**Background**

An integrator equips manoeuvring basins for ship research institutes. Its customer has a freshwater basin, 5 m deep with a towing carriage, and wants to measure how a new submarine steers and dives. It needs a free-running scale model: a yellow, self-propelled underwater vehicle with the submarine's outside shape. Two are needed a year. This is a premium instrument: good measurements and safe recovery matter more than price.

**Goals**

- Run for 14 hours on one charge, and reach 2 m/s.
- Move four rudders separately through ±30° and the coupled sail planes through ±25°, at 25°/s or more.
- Measure propeller thrust and torque, and the force on each rudder.
- Shift the pitch trim by 5° either way during a run.
- Adjust the weight to within 1 N while afloat.
- Charge and read out data without opening any watertight space.
- Stop every drive from the carriage.
- Return to the surface after a leak, lost control or lost power. The recovery system must not act at the surface, on the crane or ashore.

**Constraints**

- The scaled lines are fixed: nose 3,995 mm ahead of station 0, round hull 500 mm across with a raised deck casing, sail top 880 mm above the keel, rudders in an X, and a seven-bladed propeller 230 mm across.
- Dry mass at most 500 kg, for the basin's crane. It lifts plumb from a spreader with two M16 eye bolts to DIN 580.
- Rated depth 10 m.
- Fresh water; use and storage from 5 to 35 °C.
- The site's acoustic heads have M8 x 1 stems, plugged from behind.
- The maker is a small machine shop with no laminating room and no five-axis mill.

# The design

**A 620-litre shape under a 500 kg crane**

I start with the volume. Integrating the round hull gives about 620 litres before casing and sail. If the whole hull were dry, it would have to weigh some 620 kg to dive, and the crane takes 500. So the hull floods. A thin shell gives the shape, and one watertight container inside holds the batteries, the propeller motor and the control electronics. The trapped water still moves with the model, and only one vessel needs large seals.

The container is an aluminium 6061 tube, 360 mm outside with an 8 mm wall, 2,000 mm long over its welded rims. At 10 m the water presses with 0.1 MPa. A long tube of this section buckles near 19,400 × (8/176)³ = 1.8 MPa. The 20 mm end caps see about 1.24 × 0.1 × 190²/20² = 11 MPa, before the local rise round their holes and grooves. A wider tube would hold more, but lead has to lie low beside it. Bars 50 mm thick, 210 mm from the axis, clear the tube by only 5 mm.

Each cap has two O-rings and twelve M8 bolts. Pressure trapped inside is dangerous: 0.2 bar pushes a cap with 1.9 kN. A relief valve opens at that pressure, and the bolts still hold when both O-rings have left the bore.

Four saddles clamp the tube and also carry the shell. Frames ahead and astern continue the line at a 460 mm pitch. Foam blocks fill spare room, and eight lead bars of 9.3 kg each bring the weight down low. I carry 450 kg as the dry mass.

**A plastic skin on a metal skeleton**

Glass-epoxy would be stiffer, but there is no laminating room. For two hulls a year, I form PVC sheet in a hollow mould. The outside is then true, while the wall varies from a mean of 11.5 mm down to 9. The frames must not depend on that wall, so each screw sits in a turned plug, cemented flush outside, whose foot bears on the frame 16 mm below the skin.

PVC grows about 57 millionths per kelvin more than aluminium. Over the 1,840 mm from the anchored frame to the bow frame, that is 0.1 mm per kelvin. Only the frame at x = 2005 holds the shell fast. The other 42 plugs are slotted for ±2.5 mm, or about 23 K either way.

There are three shells: one above a seam 40 mm over the shaft line, and two below. The sail is milled in two PVC halves and lifts off with the upper shell and the planes' drive.

**Steering in a narrow tail**

A rudder has about 0.038 m² of blade. At 2 m/s and a lift coefficient of 1, it takes 76 N. With that force at half chord, 24 mm behind the stock, the torque is 1.8 N m. The two planes together need about 2.6 N m in the same condition.

One design of sealed actuator serves the four rudders and the planes: a frameless motor of 0.1 N m, a 100:1 strain wave gear rated at 5 N m, and an encoder on the output. It turns at 30°/s. Putting it straight on the rudder stock fails on room. The actuator is 94 mm long, and there are 72 mm between shaft guard and skin. The four rudder actuators therefore stand on the tail frame, where the hull is wider, and work the stocks through 28 mm levers and pushrods at 1:1.

The stocks are hardened 420 stainless in polymer bushes. Each has a gauged neck 9.5 mm thick, outboard of its bushes, so it reads blade force without bearing friction. With the load about 110 mm out, the neck sees 110 MPa where the 5.5 mm lead hole enters it.

**Thrust that can be measured**

With 0.2 m² of frontal area and a drag coefficient of perhaps 0.2, the hull drags with 80 N at 2 m/s. The blades' pitch is about 0.25 m, so 8 N m gives at most about 2π × 8/0.25 = 200 N, which leaves plenty for accelerating. A 750 W servo motor gives 2.4 N m, or 9.6 N m through its 4:1 gearbox before losses. I rate the shaft at 8 N m and 700 rpm. At 2 m/s, 80 N through the propeller's 0.0415 m² takes the water to 2.4 m/s at the blades: 1,000 × 0.0415 × 2.4 × 2 × 0.4 = 80. At 700 rpm the pitch runs 0.25 × 700/60 = 2.9 m/s, so 0.5 m/s of slip is left to make that thrust. A coupling lets go at 22 N m if the propeller fouls.

The thrust bearings are a back-to-back angular-contact pair on the dry side of the aft cap, behind two pressure seals. If the transducer were inside, it would read seal friction, so it sits in the water aft of them. Its neck is 16 mm outside and 14 inside, an area of 47 mm². At 200 N that is only 4 MPa, or 21 microstrain, so I use semiconductor gauges. A sleeve with a 0.2 mm gap takes over if the neck is bent too far.

Without a five-axis mill, I make the propeller from seven milled brass blades, silver-soldered into slots in a turned hub. Flats on the blade roots hold the pitch. The tips sweep back, so they reach farther out than the sections they end in. With the last section 115 mm from the axis and its tail 54 mm to the side, the tip would lie √(115² + 54²) = 127 mm out, or 254 mm across. The last section therefore stands at 105 mm, and its tail, 47 mm to the side, ends 115 mm from the axis.

**Energy, trim and getting it back**

Four 48 V, 13 Ah modules hold 2.5 kWh. At an estimated mean draw of 170 W, they last 14.7 hours. They lie low in a rack that slides out with the fore cap. A 10.4 kg steel block moves ±150 mm on a screw and gives 15 N m. With the centre of gravity an estimated 31 mm under the centre of buoyancy, that is 15/(450 × 9.81 × 0.031) = 0.11, or about 6° of pitch.

For recovery I compare blowing a tank with dropping a weight. A tank needs gas, valves and power. A steel disc in the keel needs only a magnet to let go, and without it the model is 95 N light. The magnet is permanent, and a coil with its own battery cancels it. A relay that must be held open fires the coil after a leak, lost control or lost supply. A pressure switch in the same loop closes only below about 1.4 m, so nothing drops at the surface or on the crane. Floating level, the switch lies at most 0.75 m deep. In air at 1.05 bar it closes at 1.0 m, so its setting must be true to 0.02 bar.

**Leads, assembly and daily work**

Motors, gears, bearings, seals, cells, connectors and the electronics, except one safety board, are bought. Fourteen underwater connectors pass the caps. A blind-mate dock joins the rack to the aft cap's leads as the container closes. Inside, power runs to port and most signals to starboard.

The container is closed and tested first, then saddles, ballast, foam and frames go round it. The tail follows, then the tail shaft from aft, the lower shells, and the upper shell with its sail. Planes, rudders and propeller come last.

For daily charging and trimming, only the sail cap comes off, by two screws. Under it are the charging and data socket and a stack of lead discs, the thinnest worth 0.6 N.

**Check against the brief**

- Lines: met; propeller 230 mm across, nose at 3,995 mm, sail top at 880 mm with the fairing behind it 1 mm higher.
- Mass: 450 kg estimated against 500; the parts' masses have to be added up before release. Floating level and just light is to be tested.
- Lifting: met once the hull has drained; two M16 sockets on the container rims, each with about half of 450 kg on an eye bolt good for 700 kg. The model must come up slowly, because flood water adds to the crane's load. Undrained, it weighs more than the 620 kg of water that its round hull displaces, so the lift needs a load limiter, which the design doesn't include yet: a load cell between hook and spreader that stops the hoist at the crane's rated load until enough has run out. It must be wired into the hoist and tried with a test weight before the first launch.
- Depth of 10 m: the container has margin by calculation and the rotary seals are rated at 5 bar; the complete model is to be tested.
- Endurance: not shown. The 14.7 hours rest on a guessed 170 W, and at a steady 2 m/s drag alone takes 80 × 2 = 160 W before losses and electronics. The draw has to be summed over the customer's runs, then tested; above 178 W the batteries must grow.
- Speed of 2 m/s: to be tested; 0.5 m/s of slip at 700 rpm is a thin margin. If it falls short, the blades need more pitch.
- Blade angles and rate: met; ±30°, ±25° and 30°/s against 25.
- Force measurement: to be tested. The stern bushes lie between propeller and transducer, so their friction torque is read and must be zeroed.
- Pitch trim of 5°: to be tested.
- Weight within 1 N afloat: met, in 0.6 N steps.
- Charging and data: met; the container stays shut.
- Stop from the carriage: to be tested over the wireless link; one contactor cuts all seven drives.
- Recovery: to be tested. The 95 N outweighs less than 10 litres of leaked water, so the fastest leak it can outrun is still to be calculated. Above about 1.4 m the weight stays on, and the model rises only because it is trimmed just light. The safety screw that bolts the weight up ashore must be moved before each run. Forgotten, it disables the recovery, so a sensor must block arming until it is moved; the design has none so far.
- Temperature: the shells can slide far enough if they are fitted near 20 °C, 15 K either way against 23; the rest is to be tested.
- Fresh water: open; stainless screws sit in aluminium frames, so contact corrosion needs a soak test.
- Acoustic heads: met; M8 x 1 threads in the bow and nose seats and a plain bore in the dome, all plugged from inside the shell.
- Cost: not costed.

The main price of the smooth hull is access. There is no hatch, so changing a battery means taking off three shells and the bow framing.

design.py (build123d, millimetres) builds the pieces and their assembly, and ends with product, the parts list, where each made piece names the folder of its shop programs. Its other words: bodies: what moves as one, the first standing still; joins: how the copies of a body hold; joints: a tree, each at 0 in the pose drawn; stops: copies that meet at the end of a range; loops: pins that close a linkage; couples: gears, screws, belts and cables; cables: drawn only; order: each copy with the way it comes from, and how far; show: about six seconds of the product at work; yearly: how many are made in a year; spec: the ratings, loads, sizes and flows of such a product; drives: what moves each axis; balances: it walks, flies, swims or balances. Part 1 of 5:

FILE: design.py
"""Free-running submarine model for a manoeuvring basin: a flooded hull form round a watertight container."""

import math
from contextlib import contextmanager
from functools import cache

from build123d import *

# x runs forward from station 0 and starboard is -y. Heights count from the shaft line, angles round the hull from the top.

# ---- Hull lines
AXIS_Z = 250
HULL_R = 250
STERN_X, STERN_R = 50, 26
RUN_X, RUN_POWER = 1500, 2.3
BOW_X, NOSE_X, BOW_POWERS = 2950, 3995, (2.7, 3.1)
DROOP, DROOP_POWER = 36, 8
CASING_H = 54
CASING_RISES, CASING_FALLS = (650, 1850), (4000, 2350)
CASING_SHAPE = (1, 1.05, 0.95, 0.55, 0.27, 0.1, 0.02)  # share of its height, every 10 degrees from the top

SKIN = 11.5  # the mean wall; it thins to 9 at the bottom of the draw, so the frames never bear on it
SHELL_X, TAIL_GAP = 330, 2
SEAM_Z, SEAM_GAP, SEAM_SCREW_OFF = 40, 0.6, 17
KEEL_SCREW_ANGLE = 172
FRAME_PITCH, FRAME_T = 460, 20
FRAME_X = [625 + k * FRAME_PITCH for k in range(8)]
SHELL_SCREW, SHELL_SCREW_L, SHELL_SINK, SHELL_TAP = 6, 25, 13.6, 12
LAND, LAND_D, LAND_PLAY, LAND_SUNK = 16, 22, 0.1, 0.3  # each screw sits in a plug that is cemented flush with the moulded outside, and whose foot bears on the frame 16 under the skin
ANCHOR_X, SHELL_SLIDE, SLIDE_PLAY, SLIDE_LIFT = FRAME_X[3], 2.5, 0.5, 0.15  # the shells are clamped to this frame only, and slide on the others through 23 K either way
SLIDE_SCREW = (SHELL_SCREW, 9, 8, 12, 13, 3.1)  # DIN 923: thread and its length, shoulder and its length, head and its height
VENT_D = 6
VENTS = [(569, 54), (1402, 56), (2255, 33), (2255, 53), (2255, 113), (2650, 32), (2650, 39), (3026, 12), (3038, 31), (3058, 54), (3058, 112), (3847, 29), (3847, 38), (3847, 46),
         (3847, 88), (3847, 95), (3847, 103)]
FLOOD_D, FLOOD_ANGLE = 20, 170  # one flood hole a side in each bay
RING_X, RING_ANGLE, RING_D, RING_DEPTH, RING_DISH = 3770, 91, 64, 26, 10
NOSE_D, NOSE_DEPTH, NOSE_RECESS = 76, 40, 24
INSERT_PLAY = 0.3
SENSOR_THREAD, SENSOR_PITCH, SENSOR_STEM, DOME_STEM = 8, 1, 24, 66  # each stem is an M8 x 1 connector, plugged from inside the shell
HEAD_PLUG_D, HEAD_PLUG_L, HEAD_PLUG_GRIP, HEAD_PLUG_OUT, HEAD_PLUG_DROP = 12, 16, 7, 18, 5
DOME_X, DOME_D, DOME_TOP, DOME_SPIGOT = 3705, 46, 254, 20
LUG_X, LUG_TOP, LUG_T, LUG_EYE = (660, 790), [(675, 232), (768, 264)], 12, (752, 234)
LUG_SCREW_X = (685, 720)

# ---- Sail and planes
SAIL_TAIL_X, SAIL_T, SAIL_EDGE = 2308, 100, 4
SAIL_NOSE = [(270, 3019), (630, 3001)]  # height and x of the leading edge
SAIL_TOP, CAP_TOP, CAP_ROUND = 603, 630, 10
SCALLOP_Z, SCALLOP_R, SCALLOP_DEPTH, SAIL_VENT = 411, 24, 10, (2710, 596)
FAIRING_X, FAIRING_Z = 2470, 545
FAIRING_MIDDLE = 2335
FAIRING_ROWS = [(547, 24, 5), (590, 132, 46), (598, 132, 46), (611, 124, 42), (622, 106, 33), (628, 86, 22), (631, 60, 10)]  # height, half length, half width
SAIL_ROOMS = [(2500, 2620, 20), (2600, 2720, 30), (2700, 2870, 37), (2850, 2965, 27.5)]  # from, to, depth in each half
SAIL_ROOM_Z, SAIL_WELL, SAIL_WELL_DEPTH = (345, 572), (2866, 2930), 22
SAIL_SCREWS, SAIL_SCREW_SEAT = [(2555, 324), (2775, 324), (2555, 588), (2900, 588)], 16
SAIL_DOWELS = [(2440, 420), (2972, 325)]
SAIL_FOOT_X, SAIL_FOOT_ANGLE = (2500, 2610, 2720), -2.8
CAP_SCREWS, CAP_VENT_X = [(2620, -14), (2850, -14)], 2735
CAP_INSERT_THREAD, CAP_INSERT_L = 10, 14  # the cap comes off every day, so its screws run in brass inserts
CHARGE_WELL, CHARGE_SOCKET, CHARGE_Z = (60, 20), (40, 36, 26), 562  # charger and computer plug in once the cap is off
STACK_X, STACK_WELL, STACK_ROD_L, STACK_TAP = 2675, 56, 180, 16  # the fine trim hangs under the cap and lifts out with it while the model floats
STACK_DISCS, STACK_SHIMS = 2, 6  # from 10 N less to 17 N more, in steps of 0.6 N
CROWN_VENT_X = 2527  # air under the top of the deck leaves through the sail and its cap
FAIRING_DOWEL_Y, FAIRING_DOWEL_Z = -10, (560, 588)
PLANE_X, PLANE_Z, PLANE_RANGE = 2944, 502, 25
PLANE_ROWS = [(15, 52, -112, 19), (228, 16, -72, 10)]  # span, leading edge, trailing edge, thickness
PLANE_ROOT = [(54, 24), (0, 42), (-114, 52)]
PLANE_SHAFT_END, PLANE_SEAT_D, PLANE_SHOULDER, PLANE_PIN_Y = 85, 10, 40, 68
PLANE_ROD_Y, PLANE_DRIVE_Z = -10, 223
HANGER_LEGS, HANGER_ENDS, HANGER_TOP, HANGER_NOTCH = (100, 75), (-60, 42), 53.4, (6, 22)  # the angle that hangs the planes' actuator from the sail
HANGER_LEAN, HANGER_SCREWS, HANGER_SCREW_Z, HANGER_WASHER = 2.4, (-47, -9), -22, (8.4, 21, 4)  # it leans with the deck

# ---- Tail
RUDDER_X, RUDDER_ANGLES, RUDDER_RANGE = 235, (45, 135, 225, 315), 30
RUDDER_ROWS = [(45, 78, -130, 26), (320, 45, -90, 14)]
RUDDER_ROOT, RUDDER_ROOT_SLOPE, RUDDER_HEEL = 90, 16.5, 74  # up to the stop pins the root clears the cone, and the heel the next rudder
BLADE_EDGE, BLADE_PIN_D = 1.2, 4
CONE_X, CONE_END, CONE_SPIGOT_D = 53, 350, 194
CONE_ROOM_D, CONE_ROOM_X, CONE_FLOOR_D, CONE_FLOOR_X = 124, 200, 60, 150
STOCK_D, RUNNING_PLAY = 12, 0.04  # ground 0.04 under size, in polymer bushes
STOCK_ENDS, STOCK_NECK, STOCK_NECK_D, STOCK_PIN_R = (29, 150), (87, 112), 9.5, 132  # the gauged neck lies between the outer bush and the blade, so it reads no bearing friction
STOCK_GAUGE, STOCK_WAY_D, STOCK_WAY_R, RUDDER_RELIEF_D = (93, 110), 5.5, 90, 15  # the blade's root stands clear round neck and gauges
HOUSING_ENDS, HOUSING_SEAT, HOUSING_THREAD, HOUSING_HEAD_D = (43, 82), 77, 22, 28  # M22 x 1.5
STERN_TUBE_D, STERN_TUBE_L, STERN_COLLAR_D, STERN_COLLAR_L, STERN_PLAY = 30, 70, 38, 6, 0.15
GUARD_D, GUARD_WALL, GUARD_X = 28, 2, (125, 385)  # shuts in the forward bush and keeps the gauges' leads off the shaft

HUB_X, HUB_L, HUB_D = 6, 44, 52
BLADES, BLADE_SET = 7, 38
BLADE_SLOT, TANG_PITCH, TANG_RADII, SOLDER_GAP, SOLDER_FEED = (25.4, 7.6), 55, (17, 27), 0.06, 0.5  # the tang's flats hold the pitch within 0.4 degrees
BLADE_ROWS = [(35, 29, 7, 50, 1, 3.6), (46, 42, 6.2, 42, 4, 1.6), (60, 54, 5, 34, 4, 0.8), (75, 60, 4, 28, -2, 0.8),
              (86, 55, 3.4, 25, -12, 0.8), (95, 44, 2.8, 23, -24, 0.8), (101.5, 30, 2.3, 21.5, -35, 0.8), (105, 15, 1.8, 21, -42.5, 0.8)]  # radius, chord, thickness, pitch angle, skew, trailing edge; swept back, the last row's tail lies 115 from the axis
SPINNER_L, SPINNER_ROOM, SPINNER_LOCK_Z = 56, 18, -7

# ---- Shaft line
SHAFT_D, SEAT_D, NUT_THREAD = 20, 16, 12
KEY_B, KEY_L, KEY_DEPTH, KEYWAY_TO = 5, 20, 3, 10.3  # DIN 6885
TAIL_SHAFT_X = (-24, 975)
TRANSDUCER_X, TRANSDUCER_L, TRANSDUCER_D, TRANSDUCER_HUB, TRANSDUCER_NECK_D, TRANSDUCER_SEAT = 945, 120, 36, 44, 16, 30
TRANSDUCER_BORE, TRANSDUCER_FILLET, SHAFT_GAUGE_L = 14, 3, 20
TRANSDUCER_VENT_D = 5  # the bore between the shafts floods and drains, so that depth is not read as thrust
SLEEVE_D, SLEEVE_GAP, SLEEVE_WAY_D = 42, 0.2, 5  # the aft hub meets the sleeve at 28 N m of bending, a fifth of what the neck bears
SHAFT_SCREW, SHAFT_SCREW_SEAT = (5, 9.5, 6, 30, 10, 4.5), 16.8  # ISO 7379, pushed into reamed holes by hand
SLIP_RING_D, SLIP_RING_L, SLIP_RING_COLLAR = 64, 40, -27
SLIP_RING_GAP, SLIP_RING_TAB_R = 2, 42  # it rides on the shaft; a pin in its forked tab only keeps it from turning
# along the shaft from the aft cap's inner face
CAP_BORE = 55
SEAL_PCD, SEAL_NOSE, SEAL_FLOOR, SEAL_GROOVE_D, SEAL_GROOVE = 74, -44, -27, 51.8, (-16, -13.3)
SEAL_O_RING = 50  # the bore of a metric stock ring, stretched into its groove
SHAFT_SEAL, SEAL_WASHER, SEAL_BOLT_TURN = (SHAFT_D, 35, 7), (25, 35, 2), 22.5
SHAFT_COLLAR_D, SLINGER, SPLASH_WALL = 26, (34, 6, 25), (-1, 1)  # what passes the seals is thrown off by a V-ring ahead of the bearings
DRAIN_W, DRAIN_DEPTH, DRAIN_R = 8, 6, 95  # and runs down a groove in the cap, under the motor bell, to the bilge and its probes
THRUST_BEARING, THRUST_Z, THRUST_PCD, THRUST_COVER_PCD, THRUST_COVER_T = (20, 47, 14), 2, 92, 58, 4  # 7204, a matched pair, back to back
DRIVE_SHAFT_STEP, DRIVE_SHAFT_END, DRIVE_KEY_Z = 40, 72, 58
COUPLING_Z, COUPLING_L, COUPLING_D, COUPLING_HUB_D = 41, 75, 55, 49
BELL_BORE, BELL_L, BELL_PCD, BELL_WINDOW_Z, BELL_DRAIN_Z = 110, 122, 144, (52, 100), (22, 104)
GEARBOX_L, GEARBOX_PILOT, GEARBOX_PCD, GEAR_RATIO = 93, 60, 70, 4
MOTOR_SQUARE, MOTOR_L, MOTOR_PLUGS = 80, 140, (85, 120)
FLANGE_T = 10
DOCK_PLUG, DOCK_NOSE, DOCK_PIN, DOCK_PIN_Y, DOCK_GAP = (150, 40, 24), (60, 24, 10), (8, 24), 42, 1  # the rack's leads mate with the aft cap's as the container is shut
PILLAR_D, PILLAR_STUD, PILLAR_TAP = 14, 20, 11

# ---- Container
CONTAINER_X, CONTAINER_L = 1235, 2000
CONTAINER_D, CONTAINER_WALL = 360, 8
CONTAINER_BORE = CONTAINER_D - 2 * CONTAINER_WALL
RIM_D, RIM_L, RIM_SOCKET = 410, 70, 24  # bored before it is welded, so long that the weld leaves the seal bore round
LID_T, LID_SPIGOT, LID_PLAY, LID_HOLLOW_D = 20, 30, 0.25, 316
LID_PCD, LID_BOLTS, LID_BOLT_L = 380, 12, 45  # both O-rings are out of the bore before the bolts let go
LID_CORD, LID_GROOVE_D, LID_GROOVE_W, LID_GROOVES = 5.33, 335.4, 7, (6, 17)
LID_O_RING = 329.57  # the bore of AS568-382, stretched into its groove
PORT_THREAD, G14, G14_PITCH, G12, G12_PITCH = 16, 13.157, 1.337, 20.955, 1.814  # M16 x 1.5, G1/4 and G1/2
AFT_PORTS = [(92, 92), (92, -92), (-92, -92), (-92, 92), (-40, 125), (-60, 60)]
FORE_PORTS = [(100, 85), (-100, 85), (0, 125), (-45, 105), (45, 105), (0, 80), (110, 35), (60, -110)]
DEPTH_PORT, TEST_PORT, RELIEF_PORT = (-110, 35), (110, -50), (-110, -50)
SWITCH_PORT, DEPTH_SWITCH_L = (20, -120), 35
CAP_UNITS = {"Reserve battery": ((-35, -50), (110, 40, 38)), "Release relay": ((58, -50), (56, 36, 30)), "Charge diode": ((50, 70), (56, 28, 22))}  # middle and size, on the fore cap's inner face
REED_AT = (-22, -125)  # a magnet on a wand reaches it through the starboard flood hole ahead of the fore cap
LIFT_IN, LIFT_D, LIFT_THREAD, LIFT_STUD, LIFT_DEPTH = 20, 38, 16, 18, 40  # seats the 35 mm collar of a DIN 580 M16 eye bolt, lifted plumb from a spreader
LIFT_SEAT, LIFT_TOP = 204, 273
MARKER_D, MARKER_H, MARKER_STUD = 44, 27, 34

# ---- Frames, ballast and buoyancy
SADDLE_X = FRAME_X[2:6]
HORN_Z, CLAMP_GAP, CLAMP_EAR, CLAMP_R, CLAMP_SCREW_Y = 75, 2, 25, 212, 202
BOW_FRAME_X = 3838
STRINGER_D, STRINGER_STUD, STRINGER_TAP, STRINGER_ANGLES = 16, 16, 20, (90, 180, 270)
STRINGER_OUTER_R, STRINGER_INNER_R, STRUT_R = 215, 140, 80
POST_D, POST_R, STRUT_D, SPIGOT_D, SPIGOT_L = 30, 165, 20, 14, 5  # the tail stands on the aft cap, spigoted from frame to frame, in line with the thrust bearings
COLLARS = {STRINGER_D: (28, 12, 6), POST_D: (45, 16, 8)}  # DIN 705: outside, width, set screw
BAY = FRAME_PITCH - FRAME_T
POST_L = CONTAINER_X - LID_T - FRAME_X[1] - FRAME_T / 2
STRUT_L = FRAME_X[0] - FRAME_T / 2 - CONE_END
BOW_STRINGER_L = BOW_FRAME_X - FRAME_X[6] - FRAME_T
LEAD_D, LEAD_R, LEAD_ANGLES, LEAD_ROD_L = 50, 210, (130, 145, 215, 230), 1150
LEAD_DISC_T, LEAD_SHIM_T, LEAD_DISCS = 18, 3, (1, 2)  # aft and forward; each rod end takes up to five discs of 3.4 N, set once for a hull and its instruments
DROP_X, DROP_D, DROP_TOP, DROP_PLAY, DROP_SUNK = 2160, 220, -200, 4, 0.3  # flush in the keel, under the centre of buoyancy; without it the model is 95 N light
DROP_BOSS, DROP_PIN_X = (140, 6), -55
DROP_LOCK, DROP_PARK, DROP_PARK_THREAD, DROP_HEAD_D = (56, -224), (-85, -240), 16, 15  # x and seat of the safety screw: ashore it bolts the weight to the keel beam, for a run it is parked in the weight
KEEL_BEAM, KEEL_BEAM_Z, KEEL_SCREW_Y = (BAY, 60, 12), -193.5, 20
MAGNET_D, MAGNET_H, MAGNET_SINK, MAGNET_LEAD_R, MAGNET_WAY_D = 70, 30, 18, 25, 25  # the 22 mm plug on the magnet's lead passes the beam
KEEL_CABLE_R, KEEL_NOTCH = 230, (20, 226)
FOAM_T, FOAM_ARCH_R, FOAM_DISC_R, FOAM_SLOT = 98, 234, 190, 22
FOAM_ARCH_X = [x + k * (FOAM_T + 2) for x, count in ((1315, 2), (1565, 4), (2035, 4), (2495, 1)) for k in range(count)]
FOAM_CRADLE_X = FOAM_ARCH_X[:5]  # they stop short of the ballast rods, so that the discs come off
FOAM_DISC_X = [FRAME_X[1] - FRAME_T / 2 - k * FOAM_T for k in (1, 2, 3)] + [FRAME_X[6] + FRAME_T / 2 + k * FOAM_T for k in (0, 1, 2)]
TAIL_CABLE_R, DECK_CABLE_R = 172, 243
AMPLIFIER, AMPLIFIER_Z, AMPLIFIER_HOLES = (76, 36, 24), 122, 62

# ---- Sealed actuator, along its axis from the output face
CASE_D, CASE_FLANGE_D, CASE_FLANGE_Z, CASE_JOINT, CASE_END, CASE_PCD = 56, 80, 40, 48, 58, 70
CASE_CORD, CASE_GROOVE_D, CASE_GROOVE_Z = 1.5, 53.6, 52
CASE_O_RING = 52  # the bore of a metric stock ring, stretched into its groove
FRONT_BEARING, FRONT_BEARING_Z = (12, 24, 6), 8.5  # 6901
REAR_BEARING, REAR_BEARING_Z = (17, 30, 7), 21.5  # 6903
ROTOR_BEARING, ROTOR_BEARING_Z = (6, 13, 5), (59, 85)  # 686
READER_Z, CODE_RING_Z, CIRCLIP_Z, LEAD_WAY_R = 15, 18, 28.5, 23.4
SPLINE_D, SPLINE_W, SPLINE_PCD, SPLINE_PITCH_D, WAVE_RATIO = 40, 5, 35, 27.94, 100  # strain wave set, size 11
CUP_L, CUP_BOSS_D, CUP_BOSS_T, CUP_PCD, CUP_WASHER_T, WAVE_HUB_L = 17.2, 17.5, 2.4, 12.5, 1.5, 8.6
CUP_Z = CASE_JOINT - CUP_L
CUP_DOWEL, CUP_DOWEL_SEAT = (2, 6), 3.8
WAVE_BORE, WAVE_HUB_D, WAVE_SET_Z = 5, 12.5, 6.8
STATOR_D, STATOR_BORE, STATOR_L, STATOR_Z, ROTOR_BORE, ROTOR_L = 40, 25.5, 8, 68, 17, 12
CAN_D, CAN_FLANGE_T, CAN_END, CAN_WAY_R, GLAND_R, GLAND_H = 52, 6, 94, 21, 13, 15
GALLERY_END, CONNECTOR, CONNECTOR_ANGLE = 67, (8, 4, 5), 60  # the slack of the encoder's lead lies in the gallery
STOP_D, STOP_SEAT, STOP_R, STOP_ANGLE = 6, 9, 21, 63.4  # the pins meet a rudder lever at 35 degrees and a plane lever at 30
BRACKET_T, BRACKET_W, BRACKET_REACH, BRACKET_HOLES = 12, 84, 51, 60
LEVER_T, LEVER_HUB_D, LEVER_FLAT = 12, 22, 5
LEVER_LUG, LEVER_SLIT, PINCH_Y = 14, 1.5, -8.1  # the pinch bolt lies across the shaft's flat
RUDDER_LEVER, PLANE_LEVER = (28, 14), (40, 17.2)  # arm, width
LEVER_R = 29.9
ROD_END_L, ROD_END_W, ROD_D, ROD_STUD, ROD_ENGAGED = 30, 9, 8, 20, 10
ACTUATOR_X = FRAME_X[0] + FRAME_T / 2 + BRACKET_REACH
PLANE_DRIVE_X = PLANE_X - 2 * PLANE_LEVER[0]
RUDDER_LINK, PLANE_LINK = ACTUATOR_X - RUDDER_X, PLANE_Z - PLANE_DRIVE_Z

# ---- Rack
DECK_X, DECK_W, DECK_T = (1620, 3230), 300, 6
CRADLE_X, CRADLE_T, CRADLE_PLAY, CRADLE_NOTCH, CRADLE_SCREW_Y = [1640 + 380 * k for k in range(5)], 20, 1.6, 232, 135
HANGER_PLAY, LIMBER = 2, (40, 8)
TRAY_W, TRAY_T, TRAY_Z, TRAY_SCREW_Y = 226, 6, -101, 50
BATTERY, BATTERY_X = (250, 170, 85), [x + 190 for x in CRADLE_X[:4]]
STRAP_T, STRAP_W, STRAP_BEND, STRAP_SCREW_Y, PAD_T = 2, 30, 2, 102, 3  # the pad is squeezed from 4
ANGLE_LEG, ANGLE_T, ANGLE_L, ANGLE_HOLE, ANGLE_HOLES = 50, 6, 140, 30, 100
DECK_CABLE_HOLE, GROMMET_D = (1672, 110), 28
TRIM_X, TRIM_Z, TRIM_TRAVEL, TRIM_MASS = 2405, 45, 150, (170, 80, 100)
TRIM_SPAN, TRIM_BLOCK, TRIM_ROD_Y, TRIM_ROD_SEAT, TRIM_SWITCH_UP = 424, (160, 85, 16), 55, 10, 30
TRIM_SCREW_L, TRIM_ROD_L, TRIM_BUFFER, SWITCH_L = 456, 444, 11, 30
TRIM_BEARING, TRIM_JOURNAL_L, TRIM_PILOT_DEPTH = (5, 16, 5), 9, 3  # 625; the nut's 6 mm core passes over the journal
NEMA_SIDE, NEMA_PILOT, NEMA_HOLES, NEMA_DEEP, NEMA_L, TRIM_LEAD, TRIM_NUT_PCD = 42.3, 22, 31, 4.5, 48, 2, 16  # NEMA 17, Tr8 x 2
BOARD_X, BOARD, BOARD_HOLES, BOARD_LIFT = 2790, (130, 76, 1.6), (120, 66), 10
BOARD_PLUGS = {1: (-21, -10, 4, 20), -1: (0, 20, -20)}
LEAK_PROBE, LEAK_PROBE_Z, PROBE_LEAD_X = (20, 30, 12), -155, (1675, 3125)  # wetted by 0.15 litres on an even keel
LANE_Y, LANE_Z, LANE_PITCH = 128, 36, 7
# name: x, length, width, height, plugs to port (power), plugs to starboard (signals)
UNITS = {"Dock socket": (1641, 38, 150, 56, 3, 6), "Precharge relay": (1677, 28, 70, 40, 3, 0),
         "Main fuse": (1708, 30, 90, 36, 2, 0), "Main switch": (1764, 58, 100, 40, 5, 2), "Drive contactor": (1824, 54, 80, 64, 5, 0), "Propeller drive": (1907, 100, 170, 48, 2, 2),
         "Rudder drive": (2013, 100, 170, 44, 3, 4), "Converter 24 V": (2097, 56, 160, 42, 4, 0), "Trim drive": (2660, 36, 110, 62, 2, 4), "Converter 5 V": (2712, 56, 100, 34, 5, 0),
         "Controller": (2890, 100, 170, 88, 2, 10), "Inertial unit": (2984, 76, 90, 72, 1, 1), "Link unit": (3064, 72, 150, 40, 1, 6), "Plane drive": (3128, 44, 100, 34, 2, 1),
         "Charge fuse": (3167, 28, 70, 30, 2, 0)}
DOCK_X = UNITS["Dock socket"][0] - UNITS["Dock socket"][1] / 2
PILLAR_L = DOCK_X - DOCK_GAP - DOCK_PLUG[2] - CONTAINER_X - FLANGE_T
PLUG_PITCH, PLUG_L, PLUG_Z, UNIT_FLOOR = 14, 12, 12, 6
BATTERY_PLUG, BATTERY_FOOT = (50, 50), (190, 110)
SOCKET_HEX, PLUG_END, SENSOR_L = 8, 53, 60
AERIAL, AERIAL_AT = (100, 40, 12), (2785, 540)

# ---- Standard parts
CLEARANCE = {2: 2.4, 2.5: 2.9, 3: 3.4, 4: 4.5, 5: 5.5, 6: 6.6, 8: 9, 10: 11}
CAP_HEADS = {2: (3.8, 1.5), 2.5: (4.5, 2), 3: (5.5, 2.5), 4: (7, 3), 5: (8.5, 4), 6: (10, 5), 8: (13, 6)}  # ISO 4762: head, key
NUTS = {6: (10, 3), 8: (13, 4), 10: (16, 8.4), 12: (18, 10.8)}  # ISO 4035 to M8, ISO 7040 above: across flats, height of the hexagon
PITCH = {2: 0.4, 2.5: 0.45, 3: 0.5, 4: 0.7, 5: 0.8, 6: 1, 8: 1.25, 10: 1.5, 12: 1.75, 16: 2}
UP = (Align.CENTER, Align.CENTER, Align.MIN)
DOWN = (Align.CENTER, Align.CENTER, Align.MAX)


# ======== Sketches and features that many pieces share
def half_section(*corners):
    """Half of a turned outline from (diameter, z) corners; a third figure chamfers that corner."""
    spots, points = [Vector(c[0] / 2, c[1]) for c in corners], []
    for k, (corner, spot) in enumerate(zip(corners, spots)):
        points += [spot + (other - spot).normalized() * corner[2] for other in (spots[k - 1], spots[(k + 1) % len(spots)])] if len(corner) > 2 else [spot]
    with BuildSketch(Plane.XZ) as sketch:
        with BuildLine():
            Polyline(*points, close=True)
        make_face()
    return sketch.sketch


def polar(r, angle):
    return r * math.sin(math.radians(angle)), r * math.cos(math.radians(angle))


def bolt_circle(pcd, count, first=0):
    return [polar(pcd / 2, first + 360 * k / count) for k in range(count)]


def corners_of(length, width):
    return [(i * length / 2, j * width / 2) for i in (-1, 1) for j in (-1, 1)]


def holes(d, spots, z0, z1):
    """Holes along Z between two heights, in the part being built."""
    with Locations(*[(x, y, min(z0, z1)) for x, y in spots]):
        Cylinder(d / 2, abs(z1 - z0), align=UP, mode=Mode.SUBTRACT)


def bore(d, depth, *mouths, above=0):
    """Holes that go down from the planes given, in the part being built."""
    with Locations(*[mouth.location * Location((0, 0, above), (0, 0, 35)) for mouth in mouths]):
        Cylinder(d / 2, depth + above, align=DOWN, mode=Mode.SUBTRACT)


def facing(at, way):
    return Plane(at, z_dir=way)


def blunt_section(points):
    return Face(Wire([Edge.make_spline(points, parameters=list(range(len(points)))), Edge.make_line(points[-1], points[0])]))


def foil(span, nose, tail, thickness, edge=BLADE_EDGE):
    """A NACA four-digit section across Z, with a blunt trailing edge."""
    points = []
    for k in range(-14, 15):
        s = (k / 14) ** 2
        half = 5 * (thickness - 0.3 * edge) * (0.2969 * s**0.5 - 0.126 * s - 0.3516 * s**2 + 0.2843 * s**3 - 0.1036 * s**4) + s * edge / 2
        points.append(Vector(nose + (tail - nose) * s, math.copysign(half, k), span))
    return blunt_section(points)


# ======== Hull form
def lines(x):
    """Radius, height of the centre and height of the casing at x."""
    bow, run = max(x - BOW_X, 0) / (NOSE_X - BOW_X), max(RUN_X - x, 0) / (RUN_X - STERN_X)
    ease = lambda a, b: (1 - math.cos(math.pi * min(max((x - a) / (b - a), 0), 1))) / 2
    radius = HULL_R * (1 - bow ** BOW_POWERS[0]) ** (1 / BOW_POWERS[1]) - (HULL_R - STERN_R) * run**RUN_POWER
    return radius, -DROOP * bow**DROOP_POWER, CASING_H * ease(*CASING_RISES) * ease(*CASING_FALLS)


def skin(x, angle):
    radius, centre, casing = lines(x)
    k, t = divmod(abs((angle + 180) % 360 - 180) / 10, 1)
    a, b, c, d = (CASING_SHAPE[1], *CASING_SHAPE, *[0] * 14)[int(k):int(k) + 4]
    share = b + t * (c - a + t * (2 * a - 5 * b + 4 * c - d + t * (3 * (b - c) + d - a))) / 2
    y, z = polar(radius + casing * share, angle)
    return Vector(x, y, centre + z)


def on_hull(x, angle, depth=0):
    """The plane that touches the hull there, sunk by depth."""
    along = skin(x + 0.01, angle) - skin(x - 0.01, angle)
    out = along.cross(skin(x, angle + 0.5) - skin(x, angle - 0.5)).normalized()
    return Plane(skin(x, angle) - out * depth, x_dir=along, z_dir=out)


def inside(x):
    """Radius and centre height of a frame's rim at x."""
    edges = []
    for side in (1, -1):
        height = lambda at: lines(at)[1] + side * lines(at)[0]
        edges.append(height(x) - side * LAND * math.hypot(1, height(x + 0.5) - height(x - 0.5)))
    return (edges[0] - edges[1]) / 2, (edges[0] + edges[1]) / 2


def rib(x, depth, lean=0):
    """The port half of the hull's section at x, depth under the skin; in a mould its ends lean out for draft."""
    points = [on_hull(x, angle, depth).origin for angle in range(0, 181, 10)]
    if x > NOSE_X - 1:
        points = [Vector(x - depth, p.Y, p.Z) for p in points]
    pace = math.radians(10) * (points[0].Z - points[-1].Z) / 2
    return Edge.make_spline(points, [Vector(0, side, -lean) * pace for side in (1, -1)], parameters=list(range(len(points))), scale=False)


RIB_X = [range(x - FRAME_PITCH, x + 1, FRAME_PITCH // 5) for x in FRAME_X[:-1]]
RIB_X += [[FRAME_X[-1] - back for back in (FRAME_PITCH, 365, 275, 195, 120, 55, 0)], [FRAME_X[-1]] + [NOSE_X - back for back in (123, 98, 75, 54, 36, 20, 8, 2, 0.3)]]


@cache
def hull(depth):
    """The hull form, or the room that lies depth under its skin, lofted bay by bay."""
    port = [face for bay in RIB_X for face in Shell.make_loft([Wire([rib(x, depth)]) for x in bay]).faces()]
    ends = [Face(Wire([rib(x, depth), rib(x, depth).mirror(Plane.XZ)])) for x in (RIB_X[0][0], RIB_X[-1][-1])]
    return Solid(Shell(port + [face.mirror(Plane.XZ) for face in port] + ends))


def shell_screws(x, side):
    """Where the shell is screwed to the frame at x: above the seam, below it, and by the keel."""
    radius, centre, _ = lines(x)
    angles = [math.degrees(math.acos((SEAM_Z + off - centre) / radius)) for off in (SEAM_SCREW_OFF, -SEAM_SCREW_OFF)]
    return [on_hull(x, side * angle) for angle in (*angles, KEEL_SCREW_ANGLE)]


UPPER_SCREWS = [shell_screws(x, side)[0] for side in (-1, 1) for x in FRAME_X]
LOWER_SCREWS = {side: [seat for x in FRAME_X for seat in shell_screws(x, side)[1:]] for side in (-1, 1)}
LIFT_X = (CONTAINER_X + LIFT_IN, CONTAINER_X + CONTAINER_L - LIFT_IN)
SAIL_FEET = [on_hull(x, SAIL_FOOT_ANGLE) for x in SAIL_FOOT_X]
PLANE_DRIVE = Plane((PLANE_DRIVE_X, PLANE_ROD_Y + ROD_END_W / 2 + LEVER_T + 1, PLANE_DRIVE_Z), x_dir=(0, 0, 1), z_dir=(0, 1, 0)).location
HANGER = PLANE_DRIVE * Rot(0, 0, HANGER_LEAN)
HANGER_SEATS = [facing((HANGER_TOP, y, HANGER_SCREW_Z), (1, 0, 0)) for y in HANGER_SCREWS]
HANGER_FEET = [Plane(HANGER * seat.location).offset(HANGER_WASHER[2] + SKIN) for seat in HANGER_SEATS]
CROWN_VENT = on_hull(CROWN_VENT_X, SAIL_FOOT_ANGLE)
LUG_FEET = [on_hull(x, 0) for x in LUG_SCREW_X]
NOSE = facing((NOSE_X, 0, -DROOP), (1, 0, 0))


def upper_holes():
    """Diameter and mouth of each plain hole in the upper shell."""
    upright = lambda x: facing(skin(x, 0), (0, 0, 1))
    return [*[(VENT_D, on_hull(x, side * angle)) for x, angle in VENTS if skin(x, angle).Z > SEAM_Z for side in (-1, 1)], (VENT_D, CROWN_VENT), *[(LIFT_D + 4, upright(x)) for x in LIFT_X],
            *[(CLEARANCE[8], foot) for foot in SAIL_FEET + HANGER_FEET], *[(CLEARANCE[5], foot) for foot in LUG_FEET], (DOME_SPIGOT + 0.5, upright(DOME_X)), (56, upright(sum(SAIL_WELL) / 2))]


def lower_holes(side):
    return [*[(VENT_D, on_hull(x, side * angle)) for x, angle in VENTS if skin(x, angle).Z < SEAM_Z], *[(FLOOD_D, on_hull(x - FRAME_PITCH / 4, side * FLOOD_ANGLE)) for x in FRAME_X],
            (RING_D, on_hull(RING_X, side * RING_ANGLE)), (NOSE_D, NOSE)]


DROP_OPENING = (DROP_D + 2 * DROP_PLAY, 4 * SKIN, facing((DROP_X, 0, -HULL_R - 1), (0, 0, -1)))  # diameter, depth, mouth


def shell(corner, align, screws, plain):
    with BuildPart() as part:
        add(hull(0))
        with Locations(corner):
            Box(NOSE_X, 3 * HULL_R, 2 * HULL_R, align=align, mode=Mode.INTERSECT)
        add(hull(SKIN), mode=Mode.SUBTRACT)
        bore(LAND_D, 2 * SKIN, *screws, above=5)
        for d in sorted({d for d, _ in plain}):
            bore(d, 2 * SKIN, *[mouth for size, mouth in plain if size == d], above=5)
        bore(*DROP_OPENING)
    return part.part


def make_upper_shell():
    return shell((SHELL_X, 0, SEAM_Z + SEAM_GAP / 2), (Align.MIN, Align.CENTER, Align.MIN), UPPER_SCREWS, upper_holes())


@cache
def make_starboard_shell():
    return shell((SHELL_X, -SEAM_GAP / 2, SEAM_Z - SEAM_GAP / 2), (Align.MIN, Align.MAX, Align.MAX), LOWER_SCREWS[-1], lower_holes(-1))


def make_port_shell():
    return mirror(make_starboard_shell(), Plane.XZ)


def land():
    d = LAND_D - LAND_PLAY
    return turned((0, -LAND), (d, -LAND, 0.5), (d, -LAND_SUNK), (0, -LAND_SUNK))


def make_anchor_land():
    with BuildPart() as part:
        add(land())
        with Locations((0, 0, -LAND_SUNK)):
            CounterSinkHole(CLEARANCE[SHELL_SCREW] / 2, SHELL_SINK / 2, counter_sink_angle=90)
    return part.part


LAND_SLOTS = [(SLIDE_SCREW[4] + SLIDE_PLAY, LAND - SLIDE_SCREW[3] + SLIDE_LIFT), (SLIDE_SCREW[2] + SLIDE_PLAY, LAND)]  # width and depth, for head and shoulder


def make_sliding_land():
    """Its slot lies along the hull. The screw's shoulder is drawn tight on the frame and leaves the land free."""
    with BuildPart() as part:
        add(land())
        for width, depth in LAND_SLOTS:
            with BuildSketch():
                SlotCenterToCenter(2 * SHELL_SLIDE, width)
            extrude(amount=-depth, mode=Mode.SUBTRACT)
    return part.part


# ======== Fittings on the hull
def make_bow_ring():
    d = RING_D - INSERT_PLAY
    with BuildPart() as part:
        revolve(half_section((SENSOR_THREAD, -RING_DEPTH), (d, -RING_DEPTH, 1), (d, -1, 2), (d - 12, -1), (d / 2, -RING_DISH), (SENSOR_THREAD, -RING_DISH)), Axis.Z)
    return part.part


def make_nose_insert():
    d, mouth = NOSE_D - INSERT_PLAY, NOSE_D - 18
    with BuildPart() as part:
        revolve(half_section((SENSOR_THREAD, -NOSE_DEPTH), (d, -NOSE_DEPTH, 1), (d, -1, 0.5), (mouth, -1, 3), (mouth, -NOSE_RECESS), (SENSOR_THREAD, -NOSE_RECESS)), Axis.Z)
    return part.part


def make_dome():
    deck = skin(DOME_X, 0).Z
    with BuildPart() as part:
        with BuildSketch(on_hull(DOME_X, 0, 6)):
            Circle(DOME_D / 2 + 10)
        with BuildSketch(on_hull(DOME_X, 0, -4)):
            Circle(DOME_D / 2 + 3)
        with BuildSketch(Plane((DOME_X, 0, deck + 16))) as neck:
            Circle(DOME_D / 2)
        loft()
        extrude(neck.sketch, DOME_TOP - deck - 16)
        add(hull(0).moved(Location((0, 0, 0.2))), mode=Mode.SUBTRACT)
        with Locations((DOME_X, 0, deck)):
            Cylinder(DOME_SPIGOT / 2, 2 * SKIN + 6)
        holes(SENSOR_THREAD + 0.3, [(DOME_X, 0)], 0, DOME_TOP)
    return part.part


def make_deck_lug():
    foot = [(x, skin(x, 0).Z + 0.1) for x in (LUG_X[1], sum(LUG_X) / 2, LUG_X[0])]
    with BuildPart() as part:
        with BuildSketch(Plane.XZ) as outline:
            with BuildLine():
                ThreePointArc(*foot)
                Polyline(foot[2], *LUG_TOP, foot[0])
            make_face()
            fillet(outline.vertices().sort_by(Axis.Y)[-2:], 6)
            with Locations(LUG_EYE):
                Circle(9, mode=Mode.SUBTRACT)
        extrude(amount=LUG_T / 2, both=True)
        bore(5, 18, *[facing(foot.origin, -foot.z_dir) for foot in LUG_FEET], above=1)
    return part.part


def make_lifting_socket():
    top = LIFT_TOP - LIFT_SEAT
    with BuildPart() as part:
        revolve(half_section((0, -LIFT_STUD), (LIFT_THREAD, -LIFT_STUD, 1.5), (LIFT_THREAD, -3), (13, -3), (13, 0), (LIFT_D, 0, 0.5), (LIFT_D, top, 1), (0, top)), Axis.Z)
        holes(LIFT_THREAD, [(0, 0)], top - LIFT_DEPTH, top)
        bore(8, LIFT_D, facing((LIFT_D / 2, 0, 15), (1, 0, 0)))  # for a tommy bar
    return part.part


def make_marker_plug():
    with BuildPart() as part:
        revolve(half_section((0, -MARKER_STUD), (LIFT_THREAD, -MARKER_STUD, 1.5), (LIFT_THREAD, -4), (13, -4), (13, 0), (20, 0), (20, MARKER_H - 7), (MARKER_D, MARKER_H - 7, 0.5), (MARKER_D, MARKER_H, 3), (0, MARKER_H)), Axis.Z)
    return part.part


# ======== Sail
@cache
def sail_form():
    return loft([foil(z, nose, SAIL_TAIL_X, SAIL_T, SAIL_EDGE) for z, nose in SAIL_NOSE], ruled=True, mode=Mode.PRIVATE)


def sail_outline():
    """Side view of a sail half: on the deck, under the cap, notched for the fairing, with a scallop in its trailing edge."""
    foot = [(x, skin(x, 0).Z + 0.2) for x in range(SAIL_TAIL_X - 20, SAIL_NOSE[0][1] + 100, 95)]
    with BuildSketch(Plane.XZ) as sketch:
        with BuildLine():
            Spline(*foot)
            Polyline(foot[-1], (foot[-1][0], SAIL_TOP), (FAIRING_X, SAIL_TOP), (FAIRING_X, FAIRING_Z), (foot[0][0], FAIRING_Z), foot[0])
        make_face()
        fillet(sketch.vertices().sort_by_distance((FAIRING_X, FAIRING_Z, 0))[0], 7)
        with Locations((SAIL_TAIL_X + SCALLOP_DEPTH - SCALLOP_R, SCALLOP_Z)):
            Circle(SCALLOP_R, mode=Mode.SUBTRACT)
    return sketch.sketch


SAIL_POCKETS = [*[(*room, SAIL_ROOM_Z) for room in SAIL_ROOMS], (*SAIL_WELL, SAIL_WELL_DEPTH, (HULL_R + 20, SAIL_ROOM_Z[0] + 30)),
                *[(*well, (SAIL_ROOM_Z[1] - 30, SAIL_TOP + 12)) for well in ((STACK_X, CAP_VENT_X + CHARGE_WELL[0] / 2, CHARGE_WELL[1]), (STACK_X - STACK_WELL / 2, STACK_X + STACK_WELL / 2, SAIL_ROOMS[-1][2]))]]


def sail_half(side):
    joint = lambda x, z: facing((x, 0, z), (0, -side, 0))
    with BuildPart() as part:
        add(sail_form())
        extrude(sail_outline(), SAIL_T, dir=(0, side, 0), mode=Mode.INTERSECT)
        for x0, x1, depth, (z0, z1) in SAIL_POCKETS:
            with BuildSketch(Plane.XZ):
                with Locations(((x0 + x1) / 2, (z0 + z1) / 2)):
                    RectangleRounded(x1 - x0, z1 - z0, 9)
            extrude(amount=depth, dir=(0, side, 0), mode=Mode.SUBTRACT)
        bore(STOCK_D + 2, SAIL_T, joint(PLANE_X, PLANE_Z))
        bore(6, 11, *[joint(*spot) for spot in SAIL_DOWELS[side > 0:]])
    return part.part


def sail_top_holes():
    """Diameter, depth and mouth of the holes drilled in the edges of the starboard half."""
    return [*[(8, 28, facing(foot.origin, -foot.z_dir)) for foot in SAIL_FEET + HANGER_FEET], *[(CAP_INSERT_THREAD, CAP_INSERT_L + 2, facing((x, y, SAIL_TOP), (0, 0, 1))) for x, y in CAP_SCREWS],
            (5, 50, facing(CROWN_VENT.origin, -CROWN_VENT.z_dir)), *[(4, 9, facing((FAIRING_X, FAIRING_DOWEL_Y, z), (-1, 0, 0))) for z in FAIRING_DOWEL_Z]]


def make_starboard_sail():
    with BuildPart() as part:
        add(sail_half(-1))
        bore(6, 16, *[facing((x, 0, z), (0, 1, 0)) for x, z in SAIL_SCREWS])
        bore(5, SAIL_T / 2, facing((SAIL_VENT[0], -SAIL_T / 2, SAIL_VENT[1]), (0, -1, 0)), above=1)
        for d, depth, mouth in sail_top_holes():
            bore(d, depth, mouth, above=1)
    return part.part


def make_port_sail():
    with BuildPart() as part:
        add(sail_half(1))
        with BuildSketch(Plane.XZ):  # the aft dowel only clocks this half
            with Locations(SAIL_DOWELS[0]):
                SlotOverall(9, 6)
        extrude(amount=-11, mode=Mode.SUBTRACT)
        bore(CLEARANCE[6], SAIL_T, *[facing((x, SAIL_T / 2, z), (0, 1, 0)) for x, z in SAIL_SCREWS])
        bore(11, SAIL_T / 2 - SAIL_SCREW_SEAT, *[facing((x, SAIL_T / 2, z), (0, 1, 0)) for x, z in SAIL_SCREWS], above=1)
    return part.part


@cache
def sail_crown():
    """The top of the sail form, with its rounded edge."""
    (z0, x0), (z1, x1) = SAIL_NOSE
    rows = [(CAP_TOP - CAP_ROUND * (1 - math.sin(a)), CAP_ROUND * (1 - math.cos(a))) for a in map(math.radians, (0, 20, 40, 60, 80))]
    section = lambda z, less: foil(z, x0 + (x1 - x0) * (z - z0) / (z1 - z0) - less, SAIL_TAIL_X + less, SAIL_T - 2 * less, SAIL_EDGE)
    return loft([section(*row) for row in rows], mode=Mode.PRIVATE) + loft([section(FAIRING_Z - 10, 0), section(*rows[0])], ruled=True, mode=Mode.PRIVATE)


def make_sail_cap():
    with BuildPart() as part:
        add(sail_crown())
        with Locations((FAIRING_X, 0, SAIL_TOP)):
            Box(600, 2 * SAIL_T, SAIL_T, align=(Align.MIN, Align.CENTER, Align.MIN), mode=Mode.INTERSECT)
        holes(CLEARANCE[6], CAP_SCREWS, SAIL_TOP, CAP_TOP)
        holes(11, CAP_SCREWS, CAP_TOP - CAP_ROUND, CAP_TOP)
        holes(5, [(CAP_VENT_X, CAP_SCREWS[0][1])], SAIL_TOP, CAP_TOP)
        holes(10, [(STACK_X, 0)], SAIL_TOP, SAIL_TOP + STACK_TAP + 2)
    return part.part


def make_sail_fairing():
    rows = [Face(Wire([Edge.make_ellipse(a, b, Plane((FAIRING_MIDDLE, 0, z)))])) for z, a, b in FAIRING_ROWS]
    with BuildPart() as part:
        loft(rows[:3], ruled=True)
        loft(rows[2:])
        add(sail_crown())
        split(bisect_by=Plane.YZ.offset(FAIRING_X - 0.2), keep=Keep.BOTTOM)
        extrude(sail_outline().moved(Location((-0.1, 0, 0.2))), SAIL_T, both=True, mode=Mode.SUBTRACT)
        bore(4.3, 9, *[facing((FAIRING_X, FAIRING_DOWEL_Y, z), (1, 0, 0)) for z in FAIRING_DOWEL_Z])
    return part.part


def blade_form(rows):
    return loft([foil(*row) for row in rows], ruled=True, mode=Mode.PRIVATE)


def make_sail_plane():
    with BuildPart() as part:
        add(blade_form(PLANE_ROWS))
        with BuildSketch(Plane.XZ):  # the root follows the sail's flank
            with BuildLine():
                Spline(*PLANE_ROOT)
                Polyline(PLANE_ROOT[-1], (PLANE_ROOT[-1][0], 0), (PLANE_ROOT[0][0], 0), PLANE_ROOT[0])
            make_face()
        extrude(amount=20, both=True, mode=Mode.SUBTRACT)
        holes(PLANE_SEAT_D, [(0, 0)], 0, PLANE_SHAFT_END + 2)
        bore(BLADE_PIN_D, 30, facing((0, 15, PLANE_PIN_Y), (0, 1, 0)))
    return part.part


def flat_for_lever(z):
    """The flat that a lever's pinch bolt lies across, in the shaft being built."""
    with Locations((0, -LEVER_FLAT, z)):
        Box(STOCK_D, STOCK_D, 8, align=(Align.CENTER, Align.MAX, Align.CENTER), mode=Mode.SUBTRACT)


def round_corners(part, radius, *corners):
    """Fillets the inside corners (diameter, z) of a shaft that is hardened."""
    circles = part.edges().filter_by(GeomType.CIRCLE)
    fillet([edge for edge in circles if any(math.dist((2 * edge.radius, edge.arc_center.Z), corner) < 0.001 for corner in corners)], radius)


def make_plane_shaft():
    d, seat, collar = STOCK_D - RUNNING_PLAY, PLANE_SEAT_D - 0.02, SAIL_ROOMS[-1][2] - 1.2
    with BuildPart() as part:
        revolve(half_section((0, -PLANE_SHAFT_END), (seat, -PLANE_SHAFT_END, 0.8), (seat, -PLANE_SHOULDER), (d, -PLANE_SHOULDER, 0.3), (d, collar - 4), (17, collar - 4), (17, collar),
                             (d, collar), (d, PLANE_SHOULDER, 0.3), (seat, PLANE_SHOULDER), (seat, PLANE_SHAFT_END, 0.8), (0, PLANE_SHAFT_END)), Axis.Z)
        round_corners(part, 0.5, (seat, -PLANE_SHOULDER), (d, collar - 4), (d, collar), (seat, PLANE_SHOULDER))
        flat_for_lever(PLANE_ROD_Y - (ROD_END_W + LEVER_T) / 2)
        bore(BLADE_PIN_D, STOCK_D, *[facing((STOCK_D / 2, 0, side * PLANE_PIN_Y), (1, 0, 0)) for side in (-1, 1)])
    return part.part


# ======== Tail
HOUSING_SEATS = [facing((x, y, RUDDER_X), (x, y, 0)) for x, y in bolt_circle(2 * HOUSING_SEAT, 4)]


def make_tail_cone():
    flank = [(lines(x)[0], x) for x in (CONE_X, 120, 190, 260, SHELL_X - TAIL_GAP)]
    with BuildPart() as part:
        with BuildSketch(Plane.XZ):
            with BuildLine():
                Spline(*flank)
                Polyline(flank[-1], (CONE_SPIGOT_D / 2, flank[-1][1]), (CONE_SPIGOT_D / 2, CONE_END - 1), (CONE_SPIGOT_D / 2 - 1, CONE_END), (0, CONE_END), (0, CONE_X), flank[0])
            make_face()
        revolve(axis=Axis.Z)
        revolve(half_section((0, CONE_X), (STERN_COLLAR_D + 0.4, CONE_X), (STERN_COLLAR_D + 0.4, CONE_X + STERN_COLLAR_L), (STERN_TUBE_D, CONE_X + STERN_COLLAR_L, 0.8), (STERN_TUBE_D, GUARD_X[0]),
                             (GUARD_D + 0.2, GUARD_X[0]), (GUARD_D + 0.2, CONE_FLOOR_X), (CONE_FLOOR_D, CONE_FLOOR_X), (CONE_ROOM_D, CONE_ROOM_X), (CONE_ROOM_D, CONE_END), (0, CONE_END)), Axis.Z, mode=Mode.SUBTRACT)
        bore(HOUSING_THREAD, 25, *HOUSING_SEATS)
        bore(HOUSING_HEAD_D + 2, 0, *HOUSING_SEATS, above=20)
        holes(10, bolt_circle(2 * STRUT_R, 4, 45), CONE_END - STRINGER_STUD - 2, CONE_END)
    return part.part


def make_stern_tube():
    d = STERN_TUBE_D - 0.06
    with BuildPart() as part:
        revolve(half_section((23, 0, 0.5), (STERN_COLLAR_D, 0, 0.5), (STERN_COLLAR_D, STERN_COLLAR_L, 0.5), (d, STERN_COLLAR_L), (d, STERN_TUBE_L, 1), (23, STERN_TUBE_L, 0.5)), Axis.Z)
    return part.part


def make_shaft_guard():
    with BuildPart() as part:
        with BuildSketch(Plane.XY.offset(GUARD_X[0])):
            Circle(GUARD_D / 2)
            Circle(GUARD_D / 2 - GUARD_WALL, mode=Mode.SUBTRACT)
        extrude(amount=GUARD_X[1] - GUARD_X[0])
    return part.part


def make_stock_housing():
    low, top = HOUSING_ENDS
    with BuildPart() as part:
        revolve(half_section((STOCK_D + 2, low, 0.4), (19.8, low, 0.5), (19.8, HOUSING_SEAT - 16), (HOUSING_THREAD, HOUSING_SEAT - 15), (HOUSING_THREAD, HOUSING_SEAT - 3), (19.8, HOUSING_SEAT - 3),
                             (19.8, HOUSING_SEAT), (HOUSING_HEAD_D, HOUSING_SEAT), (HOUSING_HEAD_D, top, 0.3), (STOCK_D + 2, top, 0.4)), Axis.Z)
        holes(2.5, bolt_circle(23, 2), top - 3, top)  # for a pin spanner
    return part.part

def make_rudder_stock():
    d, seat, collar = STOCK_D - RUNNING_PLAY, STOCK_D - 0.02, HOUSING_ENDS[1] + 1.1
    low, top = STOCK_ENDS
    with BuildPart() as part:
        revolve(half_section((0, low), (d, low, 0.8), (d, collar), (17, collar), (17, STOCK_NECK[0]), (STOCK_NECK_D, STOCK_NECK[0]), (STOCK_NECK_D, STOCK_NECK[1]),
                             (seat, STOCK_NECK[1]), (seat, top, 0.8), (0, top)), Axis.Z)
        round_corners(part, 0.5, (d, collar))
        round_corners(part, 1, *[(STOCK_NECK_D, z) for z in STOCK_NECK])
        holes(STOCK_WAY_D, [(0, 0)], low, STOCK_WAY_R + 1.5)  # the gauges' lead runs down the middle
        bore(2.5, STOCK_D / 2, facing((STOCK_D / 2, 0, STOCK_WAY_R), (1, 0, 0)))
        flat_for_lever(LEVER_R + LEVER_T / 2)
        bore(BLADE_PIN_D, 30, facing((0, 15, STOCK_PIN_R), (0, 1, 0)))
    return part.part


def make_rudder():
    slope = math.radians(RUDDER_ROOT_SLOPE)
    with BuildPart() as part:
        add(blade_form(RUDDER_ROWS))
        split(bisect_by=facing((0, 0, RUDDER_ROOT), (-math.sin(slope), 0, math.cos(slope))))
        split(bisect_by=Plane.XY.offset(RUDDER_HEEL))
        holes(STOCK_D, [(0, 0)], 0, STOCK_ENDS[1] + 2)
        holes(RUDDER_RELIEF_D, [(0, 0)], 0, STOCK_NECK[1])
        with Locations((0, 0, STOCK_NECK[1])):
            Cone(RUDDER_RELIEF_D / 2, 0, 0.3 * RUDDER_RELIEF_D, align=UP, mode=Mode.SUBTRACT)
        bore(BLADE_PIN_D, 30, facing((0, 15, STOCK_PIN_R), (0, 1, 0)))
    return part.part


PINCH_SEAT = facing((LEVER_HUB_D / 2, PINCH_Y, LEVER_T / 2), (1, 0, 0))


def lever(arm, width):
    """Its slit hub is drawn shut on the shaft."""
    with BuildPart() as part:
        with BuildSketch() as outline:
            Circle(LEVER_HUB_D / 2)
            Rectangle(LEVER_HUB_D, LEVER_LUG, align=(Align.CENTER, Align.MAX))
            with Locations((0, arm / 2)):
                SlotCenterToCenter(arm, width, rotation=90)
            fillet(outline.vertices().filter_by(lambda v: 1 < v.Y < LEVER_HUB_D / 2), 6)
            fillet(outline.vertices().group_by(Axis.Y)[0], 3)
        extrude(amount=LEVER_T)
        holes(STOCK_D, [(0, 0)], 0, LEVER_T)
        chamfer(part.edges(Select.LAST).filter_by(GeomType.CIRCLE), 0.4)
        holes(6, [(0, arm)], 0, LEVER_T)
        bore(6, LEVER_HUB_D, PINCH_SEAT)
        bore(CLEARANCE[6], LEVER_HUB_D / 2, PINCH_SEAT)
        Box(LEVER_SLIT, LEVER_LUG, LEVER_T, align=(Align.CENTER, Align.MAX, Align.MIN), mode=Mode.SUBTRACT)
    return part.part


def make_rudder_lever():
    return lever(*RUDDER_LEVER)


def make_plane_lever():
    return lever(*PLANE_LEVER)


def pushrod(link):
    """For a link of that length between the balls of its rod ends."""
    a, b = ROD_END_L - ROD_ENGAGED, link - ROD_END_L + ROD_ENGAGED
    with BuildPart() as part:
        revolve(half_section((0, a), (6, a, 0.7), (6, a + ROD_STUD), (ROD_D, a + ROD_STUD), (ROD_D, b - ROD_STUD), (6, b - ROD_STUD), (6, b, 0.7), (0, b)), Axis.Z)
    return part.part


def make_rudder_pushrod():
    return pushrod(RUDDER_LINK)


def make_plane_pushrod():
    return pushrod(PLANE_LINK)


# ======== Sealed actuator
def make_actuator_case():
    spigot, clip = CASE_D - 0.05, CIRCLIP_Z + 1.3
    with BuildPart() as part:
        revolve(half_section((0, 0), (spigot, 0, 1), (spigot, CASE_FLANGE_Z), (CASE_FLANGE_D, CASE_FLANGE_Z, 0.5), (CASE_FLANGE_D, CASE_JOINT, 0.5), (spigot, CASE_JOINT), (spigot, CASE_GROOVE_Z),
                             (CASE_GROOVE_D, CASE_GROOVE_Z), (CASE_GROOVE_D, CASE_GROOVE_Z + 2), (spigot, CASE_GROOVE_Z + 2), (spigot, CASE_END, 0.8), (0, CASE_END)), Axis.Z)
        revolve(half_section((0, 0), (23, 0), (22, 1), (22, 7), (20, 7), (20, FRONT_BEARING_Z), (FRONT_BEARING[1], FRONT_BEARING_Z), (FRONT_BEARING[1], READER_Z, 0.3), (28, READER_Z),
                             (28, REAR_BEARING_Z - 0.5), (REAR_BEARING[1], REAR_BEARING_Z - 0.5), (REAR_BEARING[1], CASE_JOINT, 0.3), (SPLINE_D, CASE_JOINT), (SPLINE_D, CASE_END - 0.4),
                             (SPLINE_D + 0.8, CASE_END), (0, CASE_END)), Axis.Z, mode=Mode.SUBTRACT)
        holes(31.4, [(0, 0)], CIRCLIP_Z, clip)  # DIN 472
        holes(2 * LEAD_WAY_R, [(0, 0)], READER_Z + 1, READER_Z + 4)  # gallery and way for the encoder's lead
        holes(4, [(LEAD_WAY_R, 0)], READER_Z + 2, CASE_END)
        holes(2.5, bolt_circle(SPLINE_PCD, 6), CASE_JOINT - 7, CASE_JOINT)
        holes(4, bolt_circle(CASE_PCD, 4), CASE_FLANGE_Z, CASE_JOINT)
        holes(CLEARANCE[4], bolt_circle(CASE_PCD, 4, 45), CASE_FLANGE_Z, CASE_JOINT)
        holes(STOP_D, [polar(STOP_R, side * STOP_ANGLE) for side in (-1, 1)], 0, STOP_SEAT)
    return part.part


def make_actuator_can():
    floor, flange = ROTOR_BEARING_Z[1], CASE_JOINT + CAN_FLANGE_T
    with BuildPart() as part:
        revolve(half_section((CASE_D, CASE_JOINT, 0.8), (CASE_FLANGE_D, CASE_JOINT, 0.5), (CASE_FLANGE_D, flange, 0.5), (CASE_D + 5, flange), (CASE_D + 5, GALLERY_END + 4, 1), (CAN_D, GALLERY_END + 4),
                             (CAN_D, CAN_END, 2), (0, CAN_END), (0, floor + 6), (11, floor + 6), (11, floor + 5.2), (ROTOR_BEARING[1], floor + 5.2), (ROTOR_BEARING[1], floor, 0.3), (STATOR_D - 2, floor),
                             (STATOR_D - 2, STATOR_Z + STATOR_L), (STATOR_D + 0.05, STATOR_Z + STATOR_L), (STATOR_D + 0.05, GALLERY_END, 1), (CASE_D, GALLERY_END)), Axis.Z)
        holes(CLEARANCE[4], bolt_circle(CASE_PCD, 8), CASE_JOINT, flange)
        holes(5, bolt_circle(2 * CAN_WAY_R, 2, 90), CASE_END, floor - 1)  # the encoder's lead passes the stator
        holes(10, [(GLAND_R, 0)], floor, CAN_END)  # M10 x 1
    return part.part


def wave_screws(r, z=CASE_JOINT):
    """The two planes, r from the axis, that look out along the wave generator's set screws."""
    return [facing((*polar(r, angle), z + WAVE_SET_Z), (*polar(1, angle), 0)) for angle in (45, 135)]


def make_bearing_shield():
    low, seat = CASE_JOINT + SPLINE_W, ROTOR_BEARING_Z[0]
    with BuildPart() as part:
        revolve(half_section((29, low), (SPLINE_D - 0.02, low, 0.3), (SPLINE_D - 0.02, CASE_END), (20, CASE_END), (20, seat + 5, 0.5), (ROTOR_BEARING[1], seat + 5, 0.3), (ROTOR_BEARING[1], seat),
                             (11, seat), (11, seat - 1.5), (15, seat - 1.5), (15, low + 1), (29, low + 1)), Axis.Z)
        holes(CLEARANCE[2.5], bolt_circle(SPLINE_PCD, 6), low, CASE_END)
        bore(CLEARANCE[2], SPLINE_D / 2 - 5, *wave_screws(SPLINE_D / 2))  # for the set screws and their key
    return part.part


CUP_DOWELS = bolt_circle(CUP_PCD, 2, 90)


def make_output_shaft():
    shoulder = FRONT_BEARING_Z + FRONT_BEARING[2]
    with BuildPart() as part:
        revolve(half_section((0, -LEVER_T - 1), (STOCK_D - 0.02, -LEVER_T - 1, 0.8), (STOCK_D - 0.02, -0.5), (STOCK_D, 0), (STOCK_D, shoulder), (15, shoulder, 0.3), (15, CODE_RING_Z + 2), (20, CODE_RING_Z + 2),
                             (20, REAR_BEARING_Z), (REAR_BEARING[0], REAR_BEARING_Z), (REAR_BEARING[0], CUP_Z, 0.3), (6.98, CUP_Z), (6.98, CUP_Z + 2, 0.3), (0, CUP_Z + 2)), Axis.Z)
        holes(2, bolt_circle(CUP_PCD, 6), CUP_Z - 5, CUP_Z)
        holes(CUP_DOWEL[0], CUP_DOWELS, CUP_Z - CUP_DOWEL_SEAT, CUP_Z)
        flat_for_lever(-1 - LEVER_T / 2)
    return part.part
